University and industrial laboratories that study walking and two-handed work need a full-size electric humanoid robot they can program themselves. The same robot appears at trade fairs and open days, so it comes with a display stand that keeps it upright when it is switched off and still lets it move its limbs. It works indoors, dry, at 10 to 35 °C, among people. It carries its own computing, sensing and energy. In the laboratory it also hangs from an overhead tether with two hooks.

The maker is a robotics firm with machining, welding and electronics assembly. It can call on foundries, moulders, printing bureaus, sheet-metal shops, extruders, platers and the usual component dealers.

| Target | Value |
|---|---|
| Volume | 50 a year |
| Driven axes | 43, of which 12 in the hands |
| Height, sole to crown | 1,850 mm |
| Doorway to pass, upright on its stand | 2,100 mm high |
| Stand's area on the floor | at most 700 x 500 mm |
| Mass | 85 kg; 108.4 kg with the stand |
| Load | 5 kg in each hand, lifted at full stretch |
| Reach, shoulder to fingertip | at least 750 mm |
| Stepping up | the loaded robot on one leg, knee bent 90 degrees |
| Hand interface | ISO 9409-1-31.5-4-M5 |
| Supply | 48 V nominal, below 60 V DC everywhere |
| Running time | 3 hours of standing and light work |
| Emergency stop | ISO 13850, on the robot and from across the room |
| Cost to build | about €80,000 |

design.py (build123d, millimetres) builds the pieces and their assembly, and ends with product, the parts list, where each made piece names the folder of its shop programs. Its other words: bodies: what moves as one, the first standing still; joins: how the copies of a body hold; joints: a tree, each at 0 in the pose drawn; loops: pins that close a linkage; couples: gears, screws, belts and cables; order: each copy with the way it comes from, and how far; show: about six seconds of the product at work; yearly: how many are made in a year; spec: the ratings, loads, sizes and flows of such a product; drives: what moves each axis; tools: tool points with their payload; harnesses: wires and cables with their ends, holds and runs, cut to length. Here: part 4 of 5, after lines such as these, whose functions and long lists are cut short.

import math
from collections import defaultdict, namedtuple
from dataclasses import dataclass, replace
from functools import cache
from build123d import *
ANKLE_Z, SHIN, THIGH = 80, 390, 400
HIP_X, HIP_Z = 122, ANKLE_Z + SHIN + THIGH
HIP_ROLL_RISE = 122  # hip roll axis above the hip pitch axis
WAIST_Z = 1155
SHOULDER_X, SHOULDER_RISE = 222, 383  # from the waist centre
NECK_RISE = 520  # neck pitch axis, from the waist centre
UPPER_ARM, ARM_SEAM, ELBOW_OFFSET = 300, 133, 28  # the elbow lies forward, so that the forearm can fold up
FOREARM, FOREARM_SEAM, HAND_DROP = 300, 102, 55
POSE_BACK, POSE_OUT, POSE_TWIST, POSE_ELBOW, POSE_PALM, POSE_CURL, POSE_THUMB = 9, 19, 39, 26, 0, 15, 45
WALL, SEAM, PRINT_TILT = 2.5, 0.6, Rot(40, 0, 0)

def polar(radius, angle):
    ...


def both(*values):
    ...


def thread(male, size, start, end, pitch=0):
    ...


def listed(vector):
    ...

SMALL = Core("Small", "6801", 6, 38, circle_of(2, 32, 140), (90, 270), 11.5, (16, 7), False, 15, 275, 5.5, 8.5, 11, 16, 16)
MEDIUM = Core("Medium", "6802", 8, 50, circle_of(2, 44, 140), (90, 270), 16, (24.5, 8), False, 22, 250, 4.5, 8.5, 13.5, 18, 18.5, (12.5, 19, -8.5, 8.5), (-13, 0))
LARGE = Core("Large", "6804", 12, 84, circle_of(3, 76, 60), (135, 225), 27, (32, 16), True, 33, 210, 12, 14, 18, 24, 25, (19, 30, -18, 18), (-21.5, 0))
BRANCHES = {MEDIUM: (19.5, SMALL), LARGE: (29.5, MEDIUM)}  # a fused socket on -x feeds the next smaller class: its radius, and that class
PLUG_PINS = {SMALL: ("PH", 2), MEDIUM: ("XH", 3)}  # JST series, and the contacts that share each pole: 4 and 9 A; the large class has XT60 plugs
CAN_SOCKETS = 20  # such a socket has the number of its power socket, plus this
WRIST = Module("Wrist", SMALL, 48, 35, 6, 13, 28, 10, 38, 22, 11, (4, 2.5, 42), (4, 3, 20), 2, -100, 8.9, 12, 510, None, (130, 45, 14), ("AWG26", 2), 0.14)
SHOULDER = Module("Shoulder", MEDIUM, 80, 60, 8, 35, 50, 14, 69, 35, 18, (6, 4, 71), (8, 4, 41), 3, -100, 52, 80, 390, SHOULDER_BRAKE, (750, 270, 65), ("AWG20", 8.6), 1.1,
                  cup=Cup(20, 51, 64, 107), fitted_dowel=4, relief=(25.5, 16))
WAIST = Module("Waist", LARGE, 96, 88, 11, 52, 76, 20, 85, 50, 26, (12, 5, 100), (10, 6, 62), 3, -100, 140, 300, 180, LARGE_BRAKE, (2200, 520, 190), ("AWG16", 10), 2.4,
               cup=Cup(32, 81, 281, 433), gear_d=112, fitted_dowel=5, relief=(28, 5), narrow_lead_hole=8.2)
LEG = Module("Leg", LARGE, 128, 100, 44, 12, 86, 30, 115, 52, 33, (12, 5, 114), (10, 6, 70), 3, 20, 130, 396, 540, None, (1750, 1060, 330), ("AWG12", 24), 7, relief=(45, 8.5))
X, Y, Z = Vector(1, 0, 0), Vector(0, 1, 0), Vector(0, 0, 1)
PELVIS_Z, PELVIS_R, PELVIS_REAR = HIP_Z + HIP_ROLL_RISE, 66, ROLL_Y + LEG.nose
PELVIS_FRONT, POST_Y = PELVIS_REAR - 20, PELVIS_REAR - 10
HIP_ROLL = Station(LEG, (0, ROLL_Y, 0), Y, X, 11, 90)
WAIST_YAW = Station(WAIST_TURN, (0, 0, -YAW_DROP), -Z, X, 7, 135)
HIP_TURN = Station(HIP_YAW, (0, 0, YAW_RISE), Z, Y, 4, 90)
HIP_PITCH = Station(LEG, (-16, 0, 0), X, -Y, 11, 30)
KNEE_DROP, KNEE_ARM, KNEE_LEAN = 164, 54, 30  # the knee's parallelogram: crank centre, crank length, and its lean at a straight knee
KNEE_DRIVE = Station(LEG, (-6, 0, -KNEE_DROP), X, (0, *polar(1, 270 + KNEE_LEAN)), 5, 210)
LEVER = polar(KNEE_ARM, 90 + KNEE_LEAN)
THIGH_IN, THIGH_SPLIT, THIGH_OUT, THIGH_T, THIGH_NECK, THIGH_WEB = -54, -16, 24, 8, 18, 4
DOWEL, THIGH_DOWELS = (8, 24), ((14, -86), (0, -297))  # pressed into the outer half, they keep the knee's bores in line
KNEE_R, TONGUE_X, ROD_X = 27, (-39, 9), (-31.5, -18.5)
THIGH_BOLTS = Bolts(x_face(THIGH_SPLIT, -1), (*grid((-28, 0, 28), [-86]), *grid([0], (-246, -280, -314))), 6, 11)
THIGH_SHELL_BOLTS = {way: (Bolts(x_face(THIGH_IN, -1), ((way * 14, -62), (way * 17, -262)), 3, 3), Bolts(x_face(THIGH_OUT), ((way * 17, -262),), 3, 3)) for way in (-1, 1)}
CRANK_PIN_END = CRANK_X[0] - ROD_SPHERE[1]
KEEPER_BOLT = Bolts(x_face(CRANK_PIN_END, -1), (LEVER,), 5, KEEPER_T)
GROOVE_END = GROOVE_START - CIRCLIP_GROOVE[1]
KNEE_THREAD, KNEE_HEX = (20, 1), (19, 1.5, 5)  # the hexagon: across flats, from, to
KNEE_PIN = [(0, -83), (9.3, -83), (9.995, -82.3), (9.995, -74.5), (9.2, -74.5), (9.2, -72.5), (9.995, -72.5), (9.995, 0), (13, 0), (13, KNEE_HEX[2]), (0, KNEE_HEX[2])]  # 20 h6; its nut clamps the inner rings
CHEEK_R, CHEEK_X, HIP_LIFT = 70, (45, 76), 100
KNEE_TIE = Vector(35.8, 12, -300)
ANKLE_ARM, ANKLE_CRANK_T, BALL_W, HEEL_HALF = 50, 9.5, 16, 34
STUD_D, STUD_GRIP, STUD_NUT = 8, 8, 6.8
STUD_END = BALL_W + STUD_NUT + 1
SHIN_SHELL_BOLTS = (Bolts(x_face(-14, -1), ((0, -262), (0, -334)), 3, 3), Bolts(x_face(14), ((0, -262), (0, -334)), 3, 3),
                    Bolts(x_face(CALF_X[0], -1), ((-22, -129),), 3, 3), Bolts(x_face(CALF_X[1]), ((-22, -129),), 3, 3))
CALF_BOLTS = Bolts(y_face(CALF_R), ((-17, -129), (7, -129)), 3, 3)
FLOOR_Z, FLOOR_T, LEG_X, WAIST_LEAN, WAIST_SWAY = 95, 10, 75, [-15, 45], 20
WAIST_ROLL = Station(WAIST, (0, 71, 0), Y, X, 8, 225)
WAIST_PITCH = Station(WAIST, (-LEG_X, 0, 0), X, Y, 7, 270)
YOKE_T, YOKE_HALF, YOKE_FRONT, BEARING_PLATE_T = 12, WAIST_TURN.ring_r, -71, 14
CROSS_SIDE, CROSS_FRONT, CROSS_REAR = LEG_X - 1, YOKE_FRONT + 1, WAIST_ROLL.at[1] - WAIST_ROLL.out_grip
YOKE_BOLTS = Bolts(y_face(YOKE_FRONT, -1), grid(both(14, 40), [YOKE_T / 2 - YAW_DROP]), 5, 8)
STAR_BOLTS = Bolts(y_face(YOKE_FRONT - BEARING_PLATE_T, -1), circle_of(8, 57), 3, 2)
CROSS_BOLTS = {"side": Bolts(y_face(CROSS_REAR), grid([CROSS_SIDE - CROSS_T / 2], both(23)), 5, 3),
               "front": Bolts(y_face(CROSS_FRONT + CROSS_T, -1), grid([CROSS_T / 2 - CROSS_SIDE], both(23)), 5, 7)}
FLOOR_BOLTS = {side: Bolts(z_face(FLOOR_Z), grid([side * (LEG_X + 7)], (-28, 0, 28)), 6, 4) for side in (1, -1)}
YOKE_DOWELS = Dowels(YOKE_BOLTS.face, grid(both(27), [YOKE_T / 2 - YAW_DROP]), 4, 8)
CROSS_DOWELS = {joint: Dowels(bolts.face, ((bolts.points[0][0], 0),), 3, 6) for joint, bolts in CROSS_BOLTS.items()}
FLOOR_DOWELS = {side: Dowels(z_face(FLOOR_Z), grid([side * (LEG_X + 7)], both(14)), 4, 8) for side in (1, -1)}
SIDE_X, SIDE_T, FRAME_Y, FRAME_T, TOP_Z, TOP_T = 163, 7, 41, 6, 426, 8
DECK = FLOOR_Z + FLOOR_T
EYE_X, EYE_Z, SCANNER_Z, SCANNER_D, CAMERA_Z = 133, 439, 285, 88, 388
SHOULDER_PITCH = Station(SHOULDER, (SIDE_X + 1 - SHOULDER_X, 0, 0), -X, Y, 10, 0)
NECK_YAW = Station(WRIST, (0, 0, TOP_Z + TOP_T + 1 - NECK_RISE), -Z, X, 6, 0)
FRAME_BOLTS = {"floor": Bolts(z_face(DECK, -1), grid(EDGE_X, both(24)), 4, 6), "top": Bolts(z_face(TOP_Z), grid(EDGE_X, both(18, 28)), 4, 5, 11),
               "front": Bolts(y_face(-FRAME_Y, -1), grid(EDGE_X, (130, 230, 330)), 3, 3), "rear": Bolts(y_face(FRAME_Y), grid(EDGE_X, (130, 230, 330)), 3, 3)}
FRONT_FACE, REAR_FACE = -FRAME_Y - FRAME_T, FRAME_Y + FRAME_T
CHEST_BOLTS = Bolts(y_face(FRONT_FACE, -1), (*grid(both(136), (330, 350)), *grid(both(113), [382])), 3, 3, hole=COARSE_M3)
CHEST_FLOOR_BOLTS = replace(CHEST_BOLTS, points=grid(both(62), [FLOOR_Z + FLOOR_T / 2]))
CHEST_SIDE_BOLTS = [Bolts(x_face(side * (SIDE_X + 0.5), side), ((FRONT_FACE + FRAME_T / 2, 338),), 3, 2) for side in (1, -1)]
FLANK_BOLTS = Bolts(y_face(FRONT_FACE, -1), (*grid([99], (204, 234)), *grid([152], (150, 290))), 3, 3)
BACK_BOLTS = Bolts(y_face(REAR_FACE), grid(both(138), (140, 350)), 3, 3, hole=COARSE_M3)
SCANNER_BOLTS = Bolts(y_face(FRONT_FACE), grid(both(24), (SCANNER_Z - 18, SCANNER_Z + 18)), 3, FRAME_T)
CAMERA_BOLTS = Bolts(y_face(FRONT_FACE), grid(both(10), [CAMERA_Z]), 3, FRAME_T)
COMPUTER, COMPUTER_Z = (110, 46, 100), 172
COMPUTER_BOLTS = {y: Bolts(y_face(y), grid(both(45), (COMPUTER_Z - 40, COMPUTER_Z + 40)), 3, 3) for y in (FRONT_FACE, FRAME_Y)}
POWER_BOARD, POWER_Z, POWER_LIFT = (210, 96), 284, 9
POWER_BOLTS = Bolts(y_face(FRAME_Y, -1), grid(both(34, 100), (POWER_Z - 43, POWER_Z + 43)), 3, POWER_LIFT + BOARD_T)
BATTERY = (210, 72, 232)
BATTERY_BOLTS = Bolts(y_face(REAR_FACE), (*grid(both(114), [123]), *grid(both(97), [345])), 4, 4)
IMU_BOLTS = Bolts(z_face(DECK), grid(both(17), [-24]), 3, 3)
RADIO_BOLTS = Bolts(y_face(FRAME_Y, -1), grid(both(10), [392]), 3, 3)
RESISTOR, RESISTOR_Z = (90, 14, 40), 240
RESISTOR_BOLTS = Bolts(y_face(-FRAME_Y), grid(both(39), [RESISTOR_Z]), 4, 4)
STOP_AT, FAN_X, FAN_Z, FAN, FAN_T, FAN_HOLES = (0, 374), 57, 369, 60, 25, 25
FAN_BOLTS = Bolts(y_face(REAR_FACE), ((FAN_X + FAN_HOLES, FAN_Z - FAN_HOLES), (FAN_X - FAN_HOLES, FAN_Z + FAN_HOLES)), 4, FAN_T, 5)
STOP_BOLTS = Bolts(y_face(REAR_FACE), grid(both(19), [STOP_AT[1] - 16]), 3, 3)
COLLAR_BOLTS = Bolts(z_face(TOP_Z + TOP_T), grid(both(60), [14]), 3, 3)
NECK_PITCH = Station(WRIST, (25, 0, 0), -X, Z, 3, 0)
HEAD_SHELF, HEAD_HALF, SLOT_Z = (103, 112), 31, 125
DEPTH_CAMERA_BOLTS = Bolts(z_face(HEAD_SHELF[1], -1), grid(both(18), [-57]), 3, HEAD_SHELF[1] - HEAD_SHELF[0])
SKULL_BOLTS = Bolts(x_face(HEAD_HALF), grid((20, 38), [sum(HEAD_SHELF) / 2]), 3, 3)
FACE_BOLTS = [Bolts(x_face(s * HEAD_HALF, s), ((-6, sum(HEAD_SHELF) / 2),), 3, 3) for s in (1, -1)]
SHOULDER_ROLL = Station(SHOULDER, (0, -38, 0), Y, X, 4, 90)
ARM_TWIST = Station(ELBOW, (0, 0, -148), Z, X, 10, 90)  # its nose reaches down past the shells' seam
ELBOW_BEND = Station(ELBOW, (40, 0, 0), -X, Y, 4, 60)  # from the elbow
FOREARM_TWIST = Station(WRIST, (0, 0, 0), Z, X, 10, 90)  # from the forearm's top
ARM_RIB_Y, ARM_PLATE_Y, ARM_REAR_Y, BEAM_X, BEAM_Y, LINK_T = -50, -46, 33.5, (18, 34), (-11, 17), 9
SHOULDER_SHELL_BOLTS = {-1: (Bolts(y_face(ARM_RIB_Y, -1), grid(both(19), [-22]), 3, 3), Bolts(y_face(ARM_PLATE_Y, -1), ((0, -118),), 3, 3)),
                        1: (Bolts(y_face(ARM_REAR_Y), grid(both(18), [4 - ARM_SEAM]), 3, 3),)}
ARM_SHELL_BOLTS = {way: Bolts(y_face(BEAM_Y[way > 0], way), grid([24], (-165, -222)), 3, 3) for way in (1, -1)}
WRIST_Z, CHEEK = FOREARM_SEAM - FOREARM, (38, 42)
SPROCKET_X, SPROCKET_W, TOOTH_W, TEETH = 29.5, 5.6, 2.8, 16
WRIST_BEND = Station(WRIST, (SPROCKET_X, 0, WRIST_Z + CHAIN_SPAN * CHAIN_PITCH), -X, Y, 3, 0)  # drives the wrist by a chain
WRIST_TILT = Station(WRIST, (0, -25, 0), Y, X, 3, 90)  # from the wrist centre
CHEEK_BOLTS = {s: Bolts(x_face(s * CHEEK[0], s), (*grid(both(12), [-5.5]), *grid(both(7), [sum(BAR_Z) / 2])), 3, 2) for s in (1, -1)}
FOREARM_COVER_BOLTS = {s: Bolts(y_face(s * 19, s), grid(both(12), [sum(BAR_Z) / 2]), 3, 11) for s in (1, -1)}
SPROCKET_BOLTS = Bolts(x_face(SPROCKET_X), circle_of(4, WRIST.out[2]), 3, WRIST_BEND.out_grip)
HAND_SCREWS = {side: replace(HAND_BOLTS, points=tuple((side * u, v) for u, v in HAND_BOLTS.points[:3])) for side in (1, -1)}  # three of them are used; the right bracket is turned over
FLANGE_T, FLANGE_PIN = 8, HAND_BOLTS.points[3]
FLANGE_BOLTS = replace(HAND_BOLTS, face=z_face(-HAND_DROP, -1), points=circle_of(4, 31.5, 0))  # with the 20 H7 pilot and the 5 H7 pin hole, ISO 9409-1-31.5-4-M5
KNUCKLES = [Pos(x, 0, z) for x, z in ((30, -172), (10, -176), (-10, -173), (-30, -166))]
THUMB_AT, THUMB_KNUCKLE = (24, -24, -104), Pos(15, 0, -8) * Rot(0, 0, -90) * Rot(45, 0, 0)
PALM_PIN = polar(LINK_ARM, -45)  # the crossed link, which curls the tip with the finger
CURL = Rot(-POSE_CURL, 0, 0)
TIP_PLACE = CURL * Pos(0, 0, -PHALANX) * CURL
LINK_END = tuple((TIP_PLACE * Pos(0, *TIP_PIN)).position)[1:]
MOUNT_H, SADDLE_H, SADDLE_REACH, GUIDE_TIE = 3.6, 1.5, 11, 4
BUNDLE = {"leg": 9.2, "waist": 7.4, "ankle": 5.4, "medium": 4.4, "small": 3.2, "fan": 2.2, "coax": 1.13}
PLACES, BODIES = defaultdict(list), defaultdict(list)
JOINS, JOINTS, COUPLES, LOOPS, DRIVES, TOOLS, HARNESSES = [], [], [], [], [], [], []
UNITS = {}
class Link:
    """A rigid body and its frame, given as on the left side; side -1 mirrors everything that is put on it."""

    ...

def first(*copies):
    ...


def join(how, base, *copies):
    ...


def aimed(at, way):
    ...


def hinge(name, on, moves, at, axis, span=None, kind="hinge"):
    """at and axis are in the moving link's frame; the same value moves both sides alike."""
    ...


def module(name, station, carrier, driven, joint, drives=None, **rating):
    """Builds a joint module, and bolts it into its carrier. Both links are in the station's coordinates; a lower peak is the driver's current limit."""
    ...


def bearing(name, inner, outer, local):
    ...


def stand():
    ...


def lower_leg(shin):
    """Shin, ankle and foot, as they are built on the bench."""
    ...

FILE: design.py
def leg(side):
    pelvis = Link("", Pos(HIP_X, 0, PELVIS_Z), side, "pelvis")
    rolled = pelvis.next("hip roll link")
    hip, thigh = (pelvis.next(name, Pos(0, 0, -HIP_ROLL_RISE)) for name in ("hip yaw link", "thigh"))
    crank, shin = thigh.next("knee crank"), thigh.next("shin", Pos(0, 0, -THIGH))
    rod = shin.next("knee rod", Pos(0, *LEVER))
    roll = hinge("hip roll", pelvis, rolled, HIP_ROLL.at, -Y, [-15, 30])
    yaw = hinge("hip yaw", rolled, hip, HIP_TURN.at, Z, [-30, 30])
    pitch = hinge("hip pitch", hip, thigh, (0, 0, 0), -X, [-45, HIP_LIFT])
    knee = hinge("knee", thigh, shin, (0, 0, 0), X, [0, 120])
    turning = hinge("knee crank", thigh, crank, KNEE_DRIVE.at, X)
    hinge("knee rod", crank, rod, (sum(ROD_X) / 2, 0, THIGH - KNEE_DROP), X)
    LOOPS.append({"between": [rod.body, shin.body], "at": listed(rod.point(sum(ROD_X) / 2, 0, 0)), "axis": listed(X)})
    steps = [*module("hip roll", HIP_ROLL, pelvis, rolled, roll, peak=320), rolled.step(rolled.put("Hip roll bracket", across="x"), -Y), rolled.screws(HIP_ROLL.out_bolts),
             *module("hip yaw", HIP_TURN, rolled.moved(Pos(0, 0, -HIP_ROLL_RISE)), hip, yaw), hip.step(hip.put("Hip barrel"), -Z), hip.screws(HIP_TURN.out_bolts),
             *module("hip pitch", HIP_PITCH, hip, thigh, pitch)]

    inner, outer, arm, bar = thigh.put("Thigh inner half"), thigh.put("Thigh outer half"), crank.put("Knee crank", Pos(0, 0, -KNEE_DROP) * Rot(2 * KNEE_LEAN * (side < 0), 0, 0)), rod.put("Knee rod")
    at_knee = thigh.moved(Pos(0, 0, -THIGH))
    rollers = [bearing("NJ1004", shin, at_knee, aimed((x, 0, 0), way)) for x, way in ((TONGUE_X[0] - 1, -X), (TONGUE_X[1] + 1, X))]
    rollers.append(bearing("NJ1004", crank, thigh, aimed((TONGUE_X[0] - 1, 0, -KNEE_DROP), -X)))
    at_crank = crank.moved(Pos(0, 0, -KNEE_DROP))
    cups = [rod.put("Rod bearing", aimed((sum(ROD_X) / 2, 0, z), X)) for z in (0, THIGH - KNEE_DROP)]
    balls = [link.put("Rod bearing ball", aimed((sum(ROD_X) / 2, *LEVER), X)) for link in (shin, at_crank)]
    keeper, lever_pin = at_crank.put("Rod keeper", aimed((CRANK_PIN_END, *LEVER), -X)), shin.put("Lever pin", aimed((TONGUE_X[0], *LEVER), -X))
    circlip = shin.put("Circlip", aimed((TONGUE_X[0] - GROOVE_END, *LEVER), -X))
    join("snap", lever_pin, circlip)
    pin, nut = shin.put("Knee pin", aimed((THIGH_IN + 2, 0, 0), -X)), shin.put("Lock nut", aimed((THIGH_OUT - 2, 0, 0), X))
    frame, shin_steps = lower_leg(shin)
    dowels = [thigh.put("Dowel", aimed((THIGH_SPLIT, y * side, z), X)) for y, z in THIGH_DOWELS]
    for base, *pressed in ((inner, rollers[0][1], rollers[2][1]), (outer, rollers[1][1], *dowels), (bar, *cups), (frame, lever_pin)):
        join("press", base, *pressed)
    shin_steps += [*rod.fit("knee rod", [first(bar), rod.step([*cups, *balls], -X)], Z), shin.step(lever_pin, -X), shin.step(circlip, X, 40)]
    leg_steps = [first(outer), thigh.step(dowels, -X), thigh.step(rollers[1], -X), *module("knee", KNEE_DRIVE, thigh, crank, turning, knee), thigh.step(arm, -X), crank.screws(KNEE_DRIVE.out_bolts),
                 *shin.fit("lower leg", shin_steps, -X), thigh.step(keeper, -X), at_crank.screws(KEEPER_BOLT),
                 *thigh.fit("inner thigh", [first(inner), thigh.step(rollers[0], X), thigh.step(rollers[2], X)], -X), thigh.screws(THIGH_BOLTS), thigh.step(pin, -X), thigh.step(nut, X)]
    steps += [{"group": thigh.prefix + "leg", "steps": leg_steps}, {"put": [f"@{thigh.prefix}leg"], "path": [listed(thigh.way(-X) * 17), [0, -500, 0]]}, thigh.screws(HIP_PITCH.out_bolts)]
    LINKS.update({link.body: link for link in (rolled, hip, thigh, shin)})

    front, pad = shin.handed("shin shell", PRINT_TILT.inverse()), shin.handed("knee pad")
    join("glue", front, pad)
    SHELLS.extend([shin.step(front, -Y), *map(shin.screws, SHIN_SHELL_BOLTS), shin.step(pad, -Y), shin.step(shin.handed("calf cover"), Y), shin.screws(CALF_BOLTS)])
    for way, name in ((-1, "thigh front shell"), (1, "thigh rear shell")):
        path = [listed(Y * way * 45), listed(Vector(0, way * 100, -40 * (way > 0)))]
        SHELLS.extend([{"put": [thigh.handed(name, PRINT_TILT.inverse())], "path": path}, *map(thigh.screws, THIGH_SHELL_BOLTS[way])])
    return steps


LINKS, SHELLS = {}, []  # the shells go on last


def waist():
    pelvis = Link("pelvis", Pos(0, 0, WAIST_Z))
    yoke, cross, chest = (pelvis.next(name) for name in ("waist yoke", "waist cross", "chest"))
    yaw = hinge("waist yaw", pelvis, yoke, WAIST_YAW.at, Z, [-45, 45])
    roll = hinge("waist roll", yoke, cross, (0, 0, 0), Y, [-WAIST_SWAY, WAIST_SWAY])
    pitch = hinge("waist pitch", cross, chest, (0, 0, 0), X, WAIST_LEAN)
    corner, plate, left_leg = cross.put("Waist cross front"), yoke.put("Waist front plate"), chest.put("Chest bearing leg")
    fork, rear, right_leg = yoke.put("Waist yoke"), cross.put("Waist cross rear"), chest.put("Chest drive leg")
    trunnions = [cross.put("Trunnion", aimed(way * (out - 11), -way)) for way, out in ((-Y, -CROSS_FRONT), (X, CROSS_SIDE))]
    front, left = bearing("6005", cross, yoke, aimed(Y * YOKE_FRONT, -Y)), bearing("6005", cross, chest, aimed(X * LEG_X, X))
    for base, *pressed in ((corner, *trunnions), (trunnions[0], front[0]), (trunnions[1], left[0])):
        join("press", base, *pressed)
    LINKS.update({link.body: link for link in (pelvis, yoke, cross, chest)})
    return [*module("waist yaw", WAIST_YAW, pelvis, yoke, yaw), yoke.step(fork, Z), yoke.screws(WAIST_YAW.out_bolts),
            *module("waist roll", WAIST_ROLL, yoke, cross, roll), *cross.fit("cross rear", [first(rear), cross.dowels(CROSS_DOWELS["front"], rear)], -Y), cross.screws(WAIST_ROLL.out_bolts),
            *module("waist pitch", WAIST_PITCH, cross, chest, pitch),
            *cross.fit("cross front", [first(corner), cross.dowels(CROSS_DOWELS["side"], corner), cross.step(trunnions[0], -Y), cross.step(front, -Y), cross.step(trunnions[1], X), cross.step(left, X)], -Y),
            *map(cross.screws, CROSS_BOLTS.values()), yoke.step(plate, -Y), yoke.dowels(YOKE_DOWELS, fork), yoke.screws(YOKE_BOLTS),
            yoke.step(yoke.put("Waist star", Plane.XZ.offset(BEARING_PLATE_T - YOKE_FRONT).location), -Y), yoke.screws(STAR_BOLTS),
            chest.step(right_leg, -X), chest.screws(WAIST_PITCH.out_bolts), chest.step(left_leg, X), chest.step(chest.put("Chest floor"), Z),
            chest.dowels(FLOOR_DOWELS[1], left_leg), chest.dowels(FLOOR_DOWELS[-1], right_leg), *map(chest.screws, FLOOR_BOLTS.values())]

def trunk():
    chest = LINKS["chest"]
    sides = [Link("", chest.frame, side, chest.body) for side in (1, -1)]
    neck, head = (chest.next(name, Pos(0, 0, NECK_RISE)) for name in ("neck", "head"))
    yaw, pitch = hinge("neck yaw", chest, neck, NECK_YAW.at, Z, [-80, 80]), hinge("neck pitch", neck, head, (0, 0, 0), X, [-30, 30])
    LINKS.update(neck=neck, head=head)
    steps = []
    for half in sides:
        centre = half.moved(Pos(SHOULDER_X, 0, SHOULDER_RISE))
        LINKS[half.prefix + "shoulder"] = shoulder = centre.next("shoulder", Rot(POSE_BACK, 0, 0))
        swing = hinge("shoulder pitch", half, shoulder, SHOULDER_PITCH.at, -X, [POSE_BACK - 170, POSE_BACK + 170])
        steps += half.fit("chest side", [first(half.put("Chest side plate")), *module("shoulder pitch", SHOULDER_PITCH, centre, shoulder, swing)], Z)
    rear = [first(chest.put("Chest rear plate")), chest.step(chest.put("Motion computer", Pos(0, FRAME_Y, 0)), -Y), chest.screws(COMPUTER_BOLTS[FRAME_Y]),
            chest.step([chest.put("Board spacer", p.location) for p in POWER_BOLTS.planes], -Y),
            chest.step(chest.put("Power board", Plane((0, FRAME_Y - POWER_LIFT, POWER_Z), X, -Y).location), -Y), chest.screws(POWER_BOLTS),
            chest.step(chest.put("Radio stop"), -Y), chest.screws(RADIO_BOLTS), chest.step(chest.put("Stop button"), Y), chest.screws(STOP_BOLTS)]
    for half in sides:
        rear += [half.step(half.put("Fan", Plane((FAN_X, REAR_FACE, FAN_Z), X, Y).location), Y), half.screws(FAN_BOLTS)]
    front = [first(chest.put("Chest front plate")), chest.step(chest.put("Perception computer", Pos(0, FRONT_FACE, 0)), -Y), chest.screws(COMPUTER_BOLTS[FRONT_FACE]),
             chest.step(chest.put("Laser scanner"), -Y), chest.screws(SCANNER_BOLTS), chest.step(chest.put("Collar camera"), -Y), chest.screws(CAMERA_BOLTS),
             chest.step(chest.put("Braking resistor"), Y), chest.screws(RESISTOR_BOLTS)]
    top = [first(chest.put("Chest top plate")), *module("neck yaw", NECK_YAW, chest.moved(Pos(0, 0, NECK_RISE)), neck, yaw, peak=10),
           chest.step([chest.put("Lifting eye", Pos(x, 0, EYE_Z)) for x in both(EYE_X)], Z)]
    steps += [chest.screws(FRAME_BOLTS["floor"]), chest.step(chest.put("Inertial unit"), Z), chest.screws(IMU_BOLTS), *chest.fit("rear plate", rear, Y), chest.screws(FRAME_BOLTS["rear"]),
              chest.step(chest.put("Battery"), Y), chest.screws(BATTERY_BOLTS), *chest.fit("top plate", top, Z), chest.screws(FRAME_BOLTS["top"]),
              *chest.fit("front plate", front, -Y), chest.screws(FRAME_BOLTS["front"]),
              chest.step(collar := chest.put("Collar"), Z), chest.screws(COLLAR_BOLTS), neck.step(neck.put("Neck bracket"), Z), neck.screws(NECK_YAW.out_bolts),
              *module("neck pitch", NECK_PITCH, neck, head, pitch, peak=10),
              *head.fit("head frame", [first(head.put("Head frame")), head.step(head.put("Depth camera"), Z), head.screws(DEPTH_CAMERA_BOLTS)], X), head.screws(NECK_PITCH.out_bolts)]
    face, visor = head.put("Face shell"), head.put("Visor")
    join("glue", face, visor)
    under_arms = [{"put": chest.screws(bolts)["put"], "path": [listed(bolts.planes[0].z_dir * 15), [0, -100, 0]]} for bolts in CHEST_SIDE_BOLTS]  # tightened with the arm swung back
    SHELLS.extend([chest.step(chest.put("Chest shell"), -Y), *map(chest.screws, (CHEST_BOLTS, CHEST_FLOOR_BOLTS)), *under_arms, chest.step(chest.put("Back cover"), Y), chest.screws(BACK_BOLTS)])
    for half in sides:
        skull = Link("", head.frame, half.side, head.body)
        join("glue", collar, neck_ring := half.put("Neck ring half"))
        SHELLS.extend([half.step(half.handed("flank panel"), -Y), half.screws(FLANK_BOLTS), half.step(neck_ring, X), skull.step(skull.handed("skull half"), X), skull.screws(SKULL_BOLTS)])
    SHELLS.extend([*head.fit("face", [first(face), head.step(visor, -Y)], -Y), *map(head.screws, FACE_BOLTS)])
    return steps


def finger(name, base, place):
    """One drive bends the knuckle, and a crossed link bends the tip."""
    near, tip, link = base.next(name, place * CURL), base.next(name + " tip", place * TIP_PLACE), base.next(name + " link", place)
    bend = hinge(name + " bend", base, near, (0, 0, 0), -X, [-POSE_CURL, 90 - POSE_CURL])
    hinge(name + " tip", near, tip, (0, 0, 0), -X)
    hinge(name + " link", base, link, (0, *PALM_PIN), -X)
    LOOPS.append({"between": [link.body, tip.body], "at": listed(link.point(0, *LINK_END)), "axis": listed(link.way(X))})
    return bend, [near.put("Finger phalanx", across="x"), tip.put("Fingertip", across="x"), link.put("Finger link", across="x")]


def hand_unit(hand):
    thumb = hand.next("thumb base", Pos(THUMB_AT) * Rot(0, 0, -POSE_THUMB))
    palm, base = hand.handed("palm"), thumb.put("Thumb base")
    drives = [(hinge("thumb swing", hand, thumb, (0, 0, 0), -Z, [-POSE_THUMB + 15, 105 - POSE_THUMB]), palm, [base])]
    for name, link, place, fixed in (*zip(("index", "middle", "ring", "little"), [hand] * 4, KNUCKLES, [palm] * 4), ("thumb", thumb, THUMB_KNUCKLE, base)):
        bend, copies = finger(name, link, place)
        drives.append((bend, fixed, copies))
    DRIVES.extend({"joint": joint, "by": [fixed, copies[0]], "rated": 1.2, "peak": 2, "speed": 220, "brake": True}  # no brakes: the actuators' screws lock themselves
                  for joint, fixed, copies in drives)
    TOOLS.append({"on": palm, "at": listed(hand.point(0, -35, -150)), "payload_kg": 5})
    return [palm, *[copy for *_, copies in drives for copy in copies]]


def arm(side):
    shoulder = LINKS[{1: "left", -1: "right"}[side] + " shoulder"]
    upper = shoulder.next("upper arm", Rot(0, -POSE_OUT, 0))
    lower = upper.next("elbow bracket", Rot(0, 0, -POSE_TWIST))
    at_elbow = lower.moved(Pos(0, -ELBOW_OFFSET, -UPPER_ARM))
    elbow = at_elbow.next("elbow link", Rot(-POSE_ELBOW, 0, 0))
    at_seam = elbow.moved(Pos(0, ELBOW_OFFSET, -FOREARM_SEAM))
    forearm = at_seam.next("forearm", Rot(0, 0, -90 - POSE_PALM))
    at_wrist = forearm.moved(Pos(0, 0, WRIST_Z))
    sprocket, cross, hand = forearm.next("wrist sprocket"), at_wrist.next("wrist cross"), at_wrist.next("hand")
    LINKS.update({link.body: link for link in (upper, lower, elbow, forearm, cross, hand)})
    roll = hinge("shoulder roll", shoulder, upper, (0, 0, 0), -Y, [-15 - POSE_OUT, 195 - POSE_OUT])
    twist = hinge("arm twist", upper, lower, ARM_TWIST.at, -Z, [-170 - POSE_TWIST, 170 - POSE_TWIST])
    flex = hinge("elbow", lower, elbow, (0, 0, 0), -X, [-POSE_ELBOW, 170 - POSE_ELBOW])
    turn = hinge("forearm twist", elbow, forearm, (0, 0, 0), -Z, [-170 - POSE_PALM, 170 - POSE_PALM])
    bend = hinge("wrist bend", forearm, cross, (0, 0, 0), -X, [-105, 105])
    tilt = hinge("wrist tilt", cross, hand, (0, 0, 0), Y, [-60, 60])
    chain_drive = hinge("wrist sprocket", forearm, sprocket, WRIST_BEND.at, -X)
    wheels = [sprocket.put("Wrist sprocket", WRIST_BEND.plane.location), cross.put("Wrist sprocket", Plane((SPROCKET_X, 0, 0), Y, -X).location)]
    chain, yoke = forearm.put("Wrist chain"), cross.put("Wrist cross", across="z")
    COUPLES.append({"follows": chain_drive, "drive": bend, "between": wheels, "belt": chain})
    pins = [cross.put("Wrist pin", aimed(way * (SPROCKET_X + SPROCKET_W), way)) for way in (X, -X)]
    join("press", wheels[1], pins[0])
    join("press", yoke, pins[1])
    wrist = [first(yoke), cross.step(wheels[1], X), cross.screws(SPROCKET_BOLTS), cross.step(pins[0], X), cross.step(pins[1], -X), *module("wrist tilt", WRIST_TILT, cross, hand, tilt)]
    cheeks = []
    for s in (1, -1):
        plate, bush = forearm.put("Forearm plate", Rot(0, 0, 90 - 90 * s)), at_wrist.put("Wrist bush", aimed((0, 0, 0), X * s))
        join("press", plate, bush)
        cheeks.append([*forearm.fit(f"forearm plate {s}", [first(plate), forearm.step(bush, X * -s)], X * s), forearm.screws(CHEEK_BOLTS[s])])
    steps = [shoulder.step(shoulder.put("Shoulder bracket", across="z"), X), shoulder.screws(SHOULDER_PITCH.out_bolts), *module("shoulder roll", SHOULDER_ROLL, shoulder, upper, roll),
             upper.step(upper.put("Upper arm bracket", across="x"), -Y), upper.screws(SHOULDER_ROLL.out_bolts)]
    twist_unit = module("arm twist", ARM_TWIST, upper, lower, twist)
    steps[-2:-1] = upper.fit("upper arm", [first(*steps[-2]["put"]), *twist_unit], -Y)
    steps += [lower.step(lower.handed("elbow bracket"), -Z), lower.screws(ARM_TWIST.out_bolts), *module("elbow", ELBOW_BEND, at_elbow, elbow, flex),
              *elbow.fit("elbow link", [first(elbow.handed("elbow link")), *module("forearm twist", FOREARM_TWIST, at_seam, forearm, turn)], X), elbow.screws(ELBOW_BEND.out_bolts),
              forearm.step(forearm.put("Forearm frame"), -Z), forearm.screws(FOREARM_TWIST.out_bolts), *module("wrist bend", WRIST_BEND, forearm, sprocket, chain_drive, bend),
              sprocket.step(wheels[0], X), sprocket.screws(WRIST_BEND.out_bolts), *cheeks[1], *cross.fit("wrist", wrist, X),
              {"put": [chain], "in_place": "opened"}, *cheeks[0],  # laid round the sprockets and closed with its connecting link
              *hand.fit("hand", [first(*hand_unit(hand)), hand.step(hand.put("Hand bracket", across="x"), Z), hand.screws(HAND_SCREWS[side])], -Y, 20), hand.screws(WRIST_TILT.out_bolts)]
    for way, half in ((-1, "front"), (1, "rear")):
        SHELLS.extend([upper.step(upper.put(f"Shoulder {half} shell", across="x"), Y * way), *map(upper.screws, SHOULDER_SHELL_BOLTS[way]),
                       lower.step(lower.handed(f"arm {half} shell"), Y * way, 55), lower.screws(ARM_SHELL_BOLTS[way]),
                       forearm.step(forearm.put("Forearm cover", Rot(0, 0, 90 + 90 * way), "x"), Y * way, 40), forearm.screws(FOREARM_COVER_BOLTS[way])])
    return steps


ORDER = [*stand(), *leg(1), *leg(-1), *waist(), *trunk(), *arm(1), *arm(-1), *SHELLS]


# ---------------------------------------------------------------- Wiring
WIRED = ORDER[-len(SHELLS) - 1]["put"][-1]  # the looms are laid before the shells go on
SIGNAL = "AWG26 silicone"


def shared_bus(core, size, amps):
    """Each pole runs in as many wires as it has contacts."""
    count = PLUG_PINS[core][1]
    cores = [*[("+48V", f"{size} silicone red", amps / count)] * count, *[("GND", f"{size} silicone black", amps / count)] * count, ("CANH", "AWG28 silicone grey", 0.05), ("CANL", "AWG28 silicone brown", 0.05)]
    return [(net, pin, wire, round(share, 2)) for pin, (net, wire, share) in enumerate(cores, 1)]


BUSES = {  # net, pin, wire, and the wire's share of the amps of the fuse ahead of it
    "leg": [("GND", 1, "AWG12 silicone black", 30), ("+48V", 2, "AWG12 silicone red", 30)], "waist": [("GND", 1, "AWG14 silicone black", 15), ("+48V", 2, "AWG14 silicone red", 15)],
    "ankle": shared_bus(MEDIUM, "AWG24", 8), "medium": shared_bus(MEDIUM, "AWG24", 7.5), "small": shared_bus(SMALL, "AWG26", 4)}
CAN_PAIR = {"kind": "2x0.14 twisted pair, robot cable", "d": 2.2, "from": "c", "to": "d"}
FREE_LENGTHS = {  # from plug to tie to plug; then the CAN pair's two tails, where it has its own plugs
    "leg feed": [140, 395, 120, 24.2, 115, 40], "hip roll loop": [24.2, 190, 9, 40, 26], "hip yaw loop": [9, 190, 24.2, 26, 40], "hip pitch loop": [24.2, 345, 24.2, 40, 40],
    "knee loop": [23, 150, 200], "ankle link": [195], "arm feed": [95], "shoulder pitch link": [33, 155, 70], "shoulder roll link": [33, 145, 76], "arm twist link": [33, 170, 145], "elbow link": [38, 135, 70],
    "forearm twist link": [28, 120, 30], "wrist bend link": [110, 112, 50], "hand lead": [28, 105, 40], "waist feed": [150, 210, 140, 150, 115], "waist roll loop": [9, 210, 9, 26, 26],
    "waist yaw loop": [9, 295, 54, 26, 70], "battery lead": [100], "braking resistor lead": [65], "motion computer supply": [100], "perception computer supply": [150], "scanner supply": [130], "limb buses": [115],
    "computer link": [140], "scanner data": [135], "collar camera lead": [85, 150], "depth camera lead": [80, 130, 80, 208, 105], "inertial unit lead": [105], "stop button lead": [148, 65],
    "radio stop lead": [70], "fan lead": [70, 85], "neck feed": [80], "neck link": [28, 149, 76]}


def on_limb(net, limb):
    """On the power board each limb's nets carry the limb's name, and a driver's fused branch has its own plus."""
    return f"{net}_{limb}>{net}" if limb and net != "GND" and (limb != "BRANCH" or net == "+48V") else net


def pin_to_pin(cores, limb=""):
    return [[on_limb(net, limb), f"a.{pin}", f"b.{pin}", wire, amps] for net, pin, wire, amps in cores]


def ready_made(kind, d):
    return [{"kind": kind, "d": d, "from": "a", "to": "b"}]


def supply(rail, size, amps, return_pin=2):
    return pin_to_pin([(rail, 1, f"{size} silicone red", amps), ("GND", return_pin, f"{size} silicone black", amps)])


def led(link, *points):
    return [listed(link.point(p)) for p in points]


def power(ref):
    return {"board": "Power board-1", "ref": ref, "keyed": "by label and by the lead's length"}


def port(link, copy, kind, at, out, row):
    return {"on": copy, "by": kind, "at": listed(link.point(at)), "out": listed(link.way(out)), "row": listed(link.way(row))}


def socket(unit, side, **more):
    """The bus socket on the +y (1) or -y side of a module, or its branch socket (0)."""
    return {"board": unit.board, "ref": {1: "J1", -1: "J2", 0: "J5"}[side * (unit.link.side or 1)], "keyed": "both sockets carry the same bus", **more}


def through(unit, side):
    """From a socket, over the cover to the tie on its guide, and down the lined hollow shaft."""
    m, core, top, (turning, tube) = unit.module, unit.module.core, unit.module.z_end, unit.output
    x, y = (0, side * core.socket_r) if side else (-BRANCHES[core][0], 0)
    join("glue", unit.cover, guide := unit.link.put(f"{core.name} cable guide", Pos(0, 0, top)))
    after_step(unit.cover, unit.link.step(guide, Z, 12))
    join("press", tube, liner := turning.put(f"{m.name} tube liner"))
    after_step(tube, turning.step(liner, -Z))
    hold = {"tie": guide, "at": listed(unit.link.point(0, 0, top + GUIDE_TIE)), "along": listed(unit.link.way(Z))}
    return [*led(unit.link, (x, y, top + 8), (x / 2, y / 2, top + 7 + core.socket_r / 2), (0, 0, top + 8)), hold, *led(unit.link, (0, 0, top - 8), (0, 0, top / 2), (0, 0, 0))]


def after_step(copy, new, steps=ORDER):
    for k, step in enumerate(steps):
        if copy in step.get("put", ()):
            return steps.insert(k + 1, new)
        after_step(copy, new, step.get("steps", []))


def tie(link, piece, at, up, way, bus, which=0):
    """Bonds a tie mount to a face of one of the link's pieces."""
    host = [copy for copy in BODIES[link.body] if piece in copy.lower()][which]
    join("glue", host, mount := link.put("Tie mount", Plane(at, way, up).location))
    after_step(host, link.step(mount, up, 12))
    return {"tie": mount, "at": listed(link.point(Vector(at) + up * (MOUNT_H + BUNDLE[bus] / 2))), "along": listed(link.way(way))}


def saddle(unit, side, bus):
    """Takes a loop's pull and bending off the plugs of a large module."""
    link = unit.link.moved(Rot(0, 0, LARGE.socket_angles[side < 0]) * Pos(unit.module.back_r, 0, unit.module.z_board))
    join("glue", unit.housing, shelf := link.put("Cable saddle"))
    after_step(unit.housing, link.step(shelf, X, 40))
    return {"tie": shelf, "at": listed(link.point(SADDLE_REACH, 0, SADDLE_H + BUNDLE[bus] / 2)), "along": listed(link.way(X))}


def grommet(link, piece, bore, at, out, which=0):
    host = [copy for copy in BODIES[link.body] if piece in copy.lower()][which]
    join("glue", host, liner := link.put(f"Grommet {bore}", aimed(at, out)))
    after_step(host, link.step(liner, out, 8))


def harness(name, a, way, b, wires, cover=None, can=None, after=WIRED):
    """way: the points and ties between the ends a and b. Beside an XT60 bus the CAN pair has its own plugs, and can names its limb on the power board."""
    lengths = iter(FREE_LENGTHS[name.removeprefix("left ").removeprefix("right ")])
    holds, via = {}, ["a", next(lengths)]
    for item in way:
        if isinstance(item, dict):
            holds[hold := f"tie{len(holds) + 1}"] = item
            via += [hold, next(lengths)]
        else:
            via.append(item)
    loom = {"name": name, "after": after, "ends": {"a": a, "b": b}, "holds": holds, "runs": [{"via": [*via, "b"], **({"cover": cover} if cover else {})}],
            "cables" if isinstance(wires[0], dict) else "wires": wires}
    if can is not None:
        loom["ends"].update({key: {**end, "ref": f"J{int(end['ref'][1:]) + CAN_SOCKETS}"} for key, end in (("c", a), ("d", b))})
        loom["runs"] += [["c", next(lengths), "tie1"], [hold, next(lengths), "d"]]
        loom["cables"] = [{**CAN_PAIR, "cores": [[on_limb(net, can), pin, pin, colour, 0.05] for net, pin, colour in (("CANH", "1", "yellow"), ("CANL", "2", "green"))]}]
    HARNESSES.append(loom)


def loop(name, start, way, end, bus):
    """From one large module's socket to the next one's, tied behind both."""
    harness(name, socket(*start), [saddle(*start, bus), *way, saddle(*end, bus)], socket(*end), pin_to_pin(BUSES[bus]), "braid", "")


def module_leads(name, unit):
    """The motor's and the brake's own leads are soldered while the board is held off, and then lie in an arc under it."""
    m, core, link = unit.module, unit.module.core, Link("", unit.link.place())
    (size, amps), (loop_r, loop_z) = m.leads, {"Small": (12, 1.2), "Medium": (17.8, 1.4), "Large": (31, -1.8)}[core.name]
    phases = [(net, pin, f"{size} PTFE {colour}", amps) for pin, (net, colour) in enumerate(zip("UVW", ("red", "white", "black")), 1)]
    leads = [("motor", unit.stator, "J3", core.lead_r, core.lead_turn, 0, m.z_stator + m.stator, loop_r, loop_z, phases)]
    if unit.brake:
        coil, r = [("+48V", 1, "AWG28 PTFE blue", 0.1), ("COIL", 2, "AWG28 PTFE blue", 0.1)], -core.brake_lead[0]
        leads.append(("brake", unit.brake, "J4", r, core.lead_turn - 150, -180, m.z_gap - 1, r + 1.5, 1.6, coil))  # well outside the motor's encoder ring
    for kind, copy, ref, r, start, end, z, loop_r, loop_z, cores in leads:
        arc = [(*polar(loop_r, start + (end - start) * k / 12), m.z_gap + loop_z) for k in range(1, 12)]
        way = [(*polar(r, start), z), *[(*polar(r, start), m.z_gap + loop_z - 3)] * (kind == "motor"), *arc, (*polar(r, end), m.z_board)]
        ends = {"a": port(link, copy, "lead", way[0], Z, polar(1, start)), "b": {"board": unit.board, "ref": ref, "out": listed(link.way(-Z))}}
        HARNESSES.append({"name": f"{name} {kind} leads", "after": unit.encoder, "ends": ends, "wires": pin_to_pin(cores),
                          "runs": [["a", round(sum(map(math.dist, way, way[1:])) + 3), *led(link, *way[1:-1]), "b"]]})


def wire_leg(side):
    chest, pelvis = Link("", Pos(0, 0, WAIST_Z), side, "chest"), Link("", Pos(HIP_X, 0, PELVIS_Z), side, "pelvis")
    p = chest.prefix
    thigh, shin, limb = LINKS[p + "thigh"], LINKS[p + "shin"], "LEG_" + p[0].upper()
    roll, yaw, pitch, knee, inner, outer = (UNITS[p + name] for name in ("hip roll", "hip yaw", "hip pitch", "knee", "inner ankle", "outer ankle"))
    harness(p + "leg feed", power("J2" if side > 0 else "J3"),
            [*led(chest, (97, -16, 254), (120, -16, 230), (143, 4, 200)), tie(chest, "chest side", (SIDE_X - SIDE_T, 11, 172), -X, Z, "leg", side < 0),
             *led(chest, (140, 8, 105), (134, 6, 50), (124, -8, -5), (106, 5, -58), (88, 50, -86)), tie(pelvis, "pelvis", (-40, POST_Y, PELVIS_R), Z, Y, "leg"),
             *led(pelvis, (-46, 126, 80), (-64, 150, 84), (-70, 174, 72)), saddle(roll, 1, "leg")], socket(roll, 1), pin_to_pin(BUSES["leg"], limb), "braid", limb)
    loop(p + "hip roll loop", (roll, -1), led(pelvis, (70, 174, 68), (88, 146, 72), (86, 100, 60), (62, 62, 46)), (yaw, -1), "leg")
    loop(p + "hip yaw loop", (yaw, 1), led(pelvis, (62, -58, 40), (88, -50, 20), (97, -5, 4), (97, 24, -24)), (pitch, -1), "leg")
    loop(p + "hip pitch loop", (pitch, 1), led(thigh, (96, 110, -25), (98, 168, -40), (101, 196, -82), (104, 168, -124), (106, 110, -139)), (knee, -1), "leg")
    harness(p + "knee loop", socket(knee, 0),
            [*led(knee.link, (-33, 0, LEG.z_end + 5)), tie(knee.link, "cover", (-46, 0, LEG.z_end), Z, X, "ankle"), *led(knee.link, (-62, 0, LEG.z_end + 2), (-74, 0, LEG.z_end - 12)),
             *led(thigh, (88, 60, -222), (68, 38, -250), (48, 15, -278)), tie(thigh, "rear shell", KNEE_TIE, X, Z, "ankle"),
             *led(thigh, (45, 14, -345)), *led(shin, (48, 22, 0), (44, 27, -30), (38, 20, -46), (42, 6, -58))], socket(inner, -1, fitted_in_place=True), pin_to_pin(BUSES["ankle"], "BRANCH"), "braid")
    harness(p + "ankle link", socket(inner, 1), led(shin, (43, -3, -103), (43, -22, -112), (38, -34, -126), (25, -35, -129), (-36, -35, -129), (-49, -33, -134), (-56, -18, -148), (-55, -3, -155)),
            socket(outer, 1, fitted_in_place=True), pin_to_pin(BUSES["ankle"]), "twisted")


def wire_waist():
    chest, pelvis = LINKS["chest"], Link("pelvis", Pos(0, 0, PELVIS_Z))
    pitch, roll, yaw = (UNITS["waist " + name] for name in ("pitch", "roll", "yaw"))
    harness("waist feed", {**power("J4"), "after": WIRED},  # plugged into its module before the cross is closed
            [*led(chest, (-97, -20, 282), (-122, -28, 255), (-144, -14, 205)), {**tie(chest, "chest side", (SIDE_T - SIDE_X, -11, 172), X, Z, "waist", 1), "after": WIRED},
             *led(chest, (-128, -9, 105), (-114, -9, 72), (-82, -6, 60), (-55, 0, 63)), tie(LINKS["waist cross"], "reducer case", (-28, 0, WAIST.gear_r), Z, X, "waist"),
             *led(chest, (8, -6, 64), (29, -30, 68), (39, -52, 64), (48, -48, 48))], socket(pitch, -1), pin_to_pin(BUSES["waist"], "WAIST"), "braid", "WAIST", "@waist pitch module")
    loop("waist roll loop", (pitch, 1), led(chest, (53, 58, 55), (66, 86, 52), (82, 126, 32), (92, 170, 10), (78, 193, 0)), (roll, 1), "waist")
    harness("waist yaw loop", socket(roll, -1),
            [saddle(roll, -1, "waist"), *led(pelvis, (0, 198, 85), (0, 212, 40), (0, 196, -15), (0, 145, -38)), tie(pelvis, "pelvis", (0, POST_Y, -46), Z, Y, "waist")],
            socket(yaw, 1), pin_to_pin(BUSES["waist"]), "braid", "")


def wire_arm(side):
    chest = Link("", Pos(0, 0, WAIST_Z), side, "chest")
    p = chest.prefix
    shoulder, upper, lower, elbow, forearm, cross, hand = (LINKS[p + name] for name in ("shoulder", "upper arm", "elbow bracket", "elbow link", "forearm", "wrist cross", "hand"))
    pitch, roll, twist, flex, turn, bend, tilt = (UNITS[p + name] for name in ("shoulder pitch", "shoulder roll", "arm twist", "elbow", "forearm twist", "wrist bend", "wrist tilt"))
    medium, small = pin_to_pin(BUSES["medium"]), pin_to_pin(BUSES["small"])
    threaded = lambda unit, end: socket(unit, end, fitted_in_place=True)
    for link, piece, station, thick in ((shoulder, "shoulder bracket", SHOULDER_PITCH, SHOULDER_PITCH.out_grip), (upper, "upper arm bracket", SHOULDER_ROLL, SHOULDER_ROLL.at[1] - ARM_PLATE_Y),
                                        (lower, "elbow bracket", ARM_TWIST, ARM_TWIST.out_grip), (elbow, "elbow link", ELBOW_BEND, LINK_T),
                                        (forearm, "forearm frame", FOREARM_TWIST, FOREARM_TWIST.out_grip), (hand, "hand bracket", WRIST_TILT, 6)):
        grommet(link, piece, station.module.pilot_d, station.plane.offset(-thick).origin, -station.body_way)
    harness(p + "arm feed", power("J5" if side > 0 else "J6"), led(chest, (57 - 11 * side, 8, 317), (46, -2, 340), (50, 0, 364)), socket(pitch, 1), pin_to_pin(BUSES["medium"], "ARM_" + p[0].upper()), "twisted")
    harness(p + "shoulder pitch link", socket(pitch, -1),
            [*through(pitch, -1), *led(shoulder, (-48, 2, 0), (-44, 14, 0)), tie(shoulder, "housing", (-SHOULDER.d / 2, 36, 0), -X, Y, "medium"), *led(shoulder, (-44, 58, 0), (-37, 71, 0), (-21, 73, 0))],
            threaded(roll, 1), medium, "twisted")
    harness(p + "shoulder roll link", socket(roll, -1),
            [*through(roll, -1), *led(upper, (0, -48, -2), (0, -52, -12)), tie(upper, "upper arm bracket", (0, ARM_PLATE_Y, -30), -Y, Z, "medium"),
             *led(upper, (0, -49, -46), (0, -41, -53), (-3, -30, -54), (-10, -18, -52), (-15, -7, -49))], threaded(twist, 1), medium, "twisted")
    harness(p + "arm twist link", socket(twist, -1),  # plugged in and tied on the bench, before the upper arm goes on
            [*through(twist, -1), *led(lower, (2, 0, -165), (20, 3, -190)), {**tie(lower, "elbow bracket", (BEAM_X[1] - 4, 3, -208), -X, Z, "medium"), "after": WIRED},
             *led(lower, (16, 5, -228), (-18, 10, -252), (-40, 6, -272), (-58, -4, -283), (-58, -13, -291))], {**threaded(flex, -1), "after": WIRED}, medium, "twisted", after=f"@{p}arm twist module")
    harness(p + "elbow link", socket(flex, 0),
            [*through(flex, 0), *led(elbow, (51, 0, -2), (55, 2, -11)), tie(elbow, "elbow link", (ELBOW_BEND.at[0] + LINK_T, 9, -26), X, Z, "small"),
             *led(elbow, (52, 12, -37), (43, 15, -41), (28, 22, -38), (15, 27, -37))], threaded(turn, -1), pin_to_pin(BUSES["small"], "BRANCH"), "twisted")
    harness(p + "forearm twist link", socket(turn, 1),
            [*through(turn, 1), *led(forearm, (-2, 0, -13), (-14, 0, -17), (-28, 0, -18)), tie(forearm, "forearm plate", (-CHEEK[0], 0, -31), X, Z, "small", 1), *led(forearm, (-33, 0, -48))],
            threaded(bend, -1), small, "twisted")
    beside = Vector(polar(1, 200)[0], 0, polar(1, 200)[1])  # the wrist's loom crosses its axis in a flat loop, which bends and doesn't twist
    harness(p + "wrist bend link", socket(bend, 1),
            [*led(forearm, (-33, 0, -81), (-29, 0, -97), (-11, 0, -108), (-9, 0, -122), (-16, -2, -131), (-29, -6, -134)), tie(forearm, "forearm plate", (-CHEEK[0], -6, -146), X, Z, "small", 1),
             *led(cross, (-33, -14, 28), (-33, -20, 4), (-33, -14, -15), (-32, -1, -17)), tie(cross, "housing", beside * WRIST.d / 2 + Y * 14.5, beside, Y, "small"),
             *led(cross, (-27, 30, -8), (-22, 40, -4), (-13, 39, 0))], threaded(tilt, 1), small, "twisted")
    harness(p + "hand lead", socket(tilt, -1),
            [*through(tilt, -1), *led(hand, (0, -33, -2), (0, -37, -11)), tie(hand, "hand bracket", (0, WRIST_TILT.at[1] - 6, -34), -Y, Z, "small"), *led(hand, (0, -36, -54), (0, -31, -63))],
            {**port(hand, f"{p}palm-1".capitalize(), "JST PH 6", (0, -22, -64), -Y, X), "fitted_in_place": True}, small, "twisted")


def wire_chest():
    chest, neck, head, yaw, pitch = LINKS["chest"], LINKS["neck"], LINKS["head"], UNITS["neck yaw"], UNITS["neck pitch"]
    motion = lambda kind, side, z: port(chest, "Motion computer-1", kind, (side * COMPUTER[0] / 2, 18, z), X * side, Z)
    perception = lambda kind, side, z: port(chest, "Perception computer-1", kind, (side * COMPUTER[0] / 2, -64, z), X * side, Z)
    grommet(neck, "neck bracket", WRIST.pilot_d, NECK_YAW.plane.offset(-NECK_YAW.out_grip).origin, Z)
    grommet(head, "head frame", WRIST.pilot_d, X * HEAD_HALF, X)
    harness("battery lead", port(chest, "Battery-1", "XT90", (BATTERY[0] / 2, 88, 308), X, Z), led(chest, (135, 85, 308), (144, 68, 308), (136, 44, 308), (120, 27, 308)), power("J1"),
            pin_to_pin([("GND", 1, "AWG8 silicone black", 40), ("VBAT", 2, "AWG8 silicone red", 40)]))
    harness("braking resistor lead", port(chest, "Braking resistor-1", "lead", (12 - RESISTOR[0] / 2, 10 - FRAME_Y, RESISTOR_Z + 11), -X, Z), led(chest, (-50, -28, 250), (-63, -14, 245)), power("J16"),
            pin_to_pin([("DUMP", 1, "AWG16 silicone white", 10), ("DUMP_FEED", 2, "AWG16 silicone white", 10)]))
    harness("motion computer supply", power("J8"), led(chest, (-50, 2, 242), (-62, -8, 230), (-80, 2, 212), (-74, 17, 201)), motion("JST VH 2", -1, 200), supply("+12V", "AWG20", 3), "twisted")
    harness("perception computer supply", power("J9"), led(chest, (70, -15, 277), (72, -48, 264), (78, -62, 230), (72, -64, 207)), perception("JST VH 3", 1, 205), supply("+19V", "AWG20", 4, 3), "twisted")
    harness("scanner supply", power("J10"), led(chest, (89, -20, 283), (72, -55, 294), (50, -68, 297)), port(chest, "Laser scanner-1", "JST XH 3", (33, -68, 297), X, Z), supply("+12V", "AWG24", 0.6, 3), "twisted")
    pairs = [f"CAN{line}_{limb}" for limb in ("LEG_L", "LEG_R", "WAIST", "ARM_L", "ARM_R", "NECK") for line in "HL"]
    harness("limb buses", power("J15"), led(chest, (59, 6, 242), (68, -8, 230), (84, 2, 212), (78, 17, 201)), motion("JST PH 14", 1, 200),
            pin_to_pin([(net, k, f"{SIGNAL} {('green', 'yellow')[k % 2]}", 0.05) for k, net in enumerate([*pairs, "RAIL", "GND"], 1)]), "twisted")
    harness("computer link", motion("RJ45", 1, 150), led(chest, (100, 12, 150), (120, -23, 150), (100, -58, 150)), perception("RJ45", 1, 150), [{"kind": "Cat6 patch cable", "d": 3.8, "from": "a", "to": "b"}])
    harness("scanner data", port(chest, "Laser scanner-1", "JST GH 5", (-33, -72, 270), -X, Z), led(chest, (-56, -72, 268), (-82, -72, 245), (-86, -68, 210), (-72, -64, 193)), perception("JST GH 7", -1, 192),
            ready_made("screened two-pair Ethernet cable", 3))
    harness("collar camera lead", port(chest, "Collar camera-1", "JST GH 5", (0, -57, CAMERA_Z - 13), -Z, X),
            [*led(chest, (-3, -56, 350), (-20, -53, 329)), tie(chest, "chest front plate", (-45, FRONT_FACE, 326), -Y, X, "small"), *led(chest, (-66, -54, 314), (-72, -58, 260), (-70, -63, 217))],
            perception("JST GH 5", -1, 212), ready_made("USB cable", 2.6))
    harness("inertial unit lead", port(chest, "Inertial unit-1", "JST GH 4", (-12, -24, DECK + 10), -X, Y), led(chest, (-40, -23, 115), (-68, -6, 122), (-73, 14, 137)), motion("JST GH 4", -1, 140), ready_made("USB cable", 2.6))
    stop_loop = lambda start, *nets: pin_to_pin([(net, pin, "AWG24 silicone yellow", 0.25) for pin, net in enumerate(nets, start)])
    harness("stop button lead", power("J11"),
            [*led(chest, (-47, 10, 328), (-41, 6, 350), (-32, 16, 384), (-20, 28, 406), (-17, 43, 411), (-15, 52, 401)), tie(chest, "chest rear plate", (0, REAR_FACE, 396), Y, X, "small"),
             *led(chest, (14, 54, 399), (16, 62, 410), (5, 69, 410))],
            port(chest, "Stop button-1", "JST XH 4", (0, 72, STOP_AT[1] + 15), Z, X), stop_loop(1, "+12V", "LOOP_A", "+12V", "LOOP_B"), "twisted")
    harness("radio stop lead", power("J12"), led(chest, (-22, 10, 318), (-14, 3, 334), (-3, 12, 347)), port(chest, "Radio stop-1", "JST PH 7", (0, FRAME_Y - 14, 349), -Y, X),
            supply("+12V", "AWG24", 0.1) + stop_loop(3, "LOOP_A", "RUN_A", "LOOP_B", "RUN_B"), "twisted")
    for k, (side, ref) in enumerate(((1, "J13"), (-1, "J14")), 1):
        half = Link("", chest.frame, side, chest.body)
        harness(half.prefix + "fan lead", port(half, f"Fan-{k}", "lead", (FAN_X - 14, REAR_FACE + 7, FAN_Z + FAN / 2), Z, X),
                [*led(half, (40, 50, 408), (30, 38, 407), (23, 36, 392)), tie(half, "chest rear plate", (22, FRAME_Y, 372), -Y, Z, "fan"), *led(half, (26, 30, 350), (44, 16, 339), (57 - 5 * side, 14, 328))],
                power(ref), supply("+12V", "AWG26", 0.25))
    harness("neck feed", power("J7"), led(chest, (20, 11, 327), (17, 4, 346), (4, 9, 364)), socket(yaw, -1), pin_to_pin(BUSES["small"], "NECK"), "twisted")
    # Between its two ties, the camera's coax shares the neck's bundle
    harness("neck link", socket(yaw, 1),
            [*through(yaw, 1), *led(neck, (0, 0, -78), (-1, -6, -54), (-6, -24, -24)), tie(neck, "housing", (-8, -WRIST.d / 2, 0), -Y, Z, "small"),
             *led(neck, (-14, -28, 18), (-29, -22, 23), (-41, -14, 13), (-38, -11, 2))], socket(pitch, -1, fitted_in_place=True), pin_to_pin(BUSES["small"]), "twisted")
    loom, lengths = HARNESSES[-1], FREE_LENGTHS["depth camera lead"]
    loom["ends"].update(c=perception("SMA", -1, 170), d={**port(head, "Depth camera-1", "SMA", (32, -45, SLOT_Z), Y, X), "fitted_in_place": True})
    loom["holds"].update(low=tie(chest, "chest front plate", (-66, -FRAME_Y, 215), Y, Z, "coax"), high=tie(chest, "chest front plate", (-14, -FRAME_Y, 325), Y, Z, "coax"),
                         head=tie(head, "head frame", (HEAD_HALF, 0, 40), X, Z, "coax"))
    loom["runs"] += [["c", lengths[0], *led(chest, (-80, -60, 171), (-84, -44, 176), (-72, -35, 195)), "low", lengths[1], *led(chest, (-62, -37, 250), (-34, -35, 288)), "high", lengths[2],
                      *led(chest, (-14, -24, 346), (-8, -2, 358)), "tie1"],
                     ["tie2", lengths[3], *led(neck, (-10, -25, 22), (-24, -12, 34), (-40, -3, 24), (-41, 0, 7), (-26, 0, 0), (28, 0, 0), (41, 0, 10)), "head", lengths[4],
                      *led(head, (37, -10, 80), (38, -15, 110), (35, -21, 123)), "d"]]
    loom["cables"] = [{"kind": "micro coax", "d": BUNDLE["coax"], "from": "c", "to": "d"}]


for unit_name, unit in UNITS.items():
    module_leads(unit_name, unit)
for limb_side in (1, -1):
    wire_leg(limb_side)
    wire_arm(limb_side)
wire_waist()
wire_chest()


# ---------------------------------------------------------------- The list of pieces
SILVER, DARK, BLACK, CLEAR, CHAMPAGNE = "#d9d9dc paint", "#26262a paint", "#1d1d20 anodised aluminium", "aluminium", "#a79c88 anodised aluminium"
ALLOY, PLATE_ALLOY = "aluminium 7075-T6", "aluminium 6061-T6"
HAND = "five-finger robot hand with 6 servo actuators, 11 joints, touch sensors, 48 V CAN, 0.6 kg"
PIECES = {}


def made(material, finish, *names, **more):
    for name in names:
        for full in [name] if name in PLACES else [f"Left {name}", f"Right {name}"]:
            PIECES[full] = {"folder": full.lower().replace(" ", "_"), "material": material, "finish": finish, **more}


def bought(name, what, finish, material, grams, *tapped):
    PIECES[name] = {"bought": what, "finish": finish, "material": material, "grams": grams}
    if tapped:
        PIECES[name]["threads"] = list(tapped)


made("mild steel S235", "#3a3532 paint", "Stand plate", "Post", "Post cap", "Post upright")
made(ALLOY, BLACK, "Pelvis", "Waist shelf", "Hip roll bracket", "Thigh inner half", "Thigh outer half", "shin", "Ankle crank", "Ankle clevis", "Foot plate", "Waist yoke", "Waist front plate",
     "Waist cross rear", "Waist cross front", "Chest drive leg", "Chest bearing leg", "Chest floor", "Chest side plate", "Chest top plate", "Chest front plate", "Chest rear plate",
     "Shoulder bracket", "Upper arm bracket", "elbow bracket", "elbow link", "Forearm frame", "Forearm plate", "Wrist cross", "Hand bracket", "Neck bracket")
PIECES["Hand bracket"]["threads"] = FLANGE_BOLTS.threads(FLANGE_T)  # for other tools
made(PLATE_ALLOY, BLACK, "Head frame")
made(ALLOY, CHAMPAGNE, "Hip barrel")
made(ALLOY, CLEAR, "Knee rod")
made("alloy steel 42CrMo4", "blackened steel", "Knee crank", "Ankle cross", "Wrist sprocket", "Wrist pin")
made("alloy steel 42CrMo4", "steel", "Lever pin")

made("alloy steel 42CrMo4", "blackened steel", "Knee pin", threads=[thread(True, KNEE_THREAD[0], (0, 0, KNEE_PIN[3][1]), (0, 0, KNEE_PIN[0][1]), KNEE_THREAD[1])])
made("alloy steel 42CrMo4", "blackened steel", "Rod end stud", threads=[thread(True, STUD_D, (0, 0, BALL_W - 1), (0, 0, STUD_END))])
made("stainless steel 303", "stainless steel", "Trunnion")
made("stainless steel 304", "stainless steel", "Waist star", "Rod keeper", "Inner ankle rod", "Outer ankle rod")
made("rubber", "black rubber", "Sole")
made("PA12", SILVER, "thigh front shell", "thigh rear shell", "shin shell", "calf cover", "Chest shell", "flank panel", "Back cover", "Neck ring half", "skull half",
     "Shoulder front shell", "Shoulder rear shell", "arm front shell", "arm rear shell")
made("PA12", DARK, "Shoe", "knee pad", "Collar", "Face shell", "Forearm cover")
made("PA12", "black plastic", "Grommet 10", "Grommet 14", "Cable saddle", "Small cable guide", "Medium cable guide")
made("resin", "#2b3040 plastic", "Visor")  # tinted polycarbonate in larger lots
made("FR4", "green", "Small driver", "Medium driver", "Large driver", "Power board")
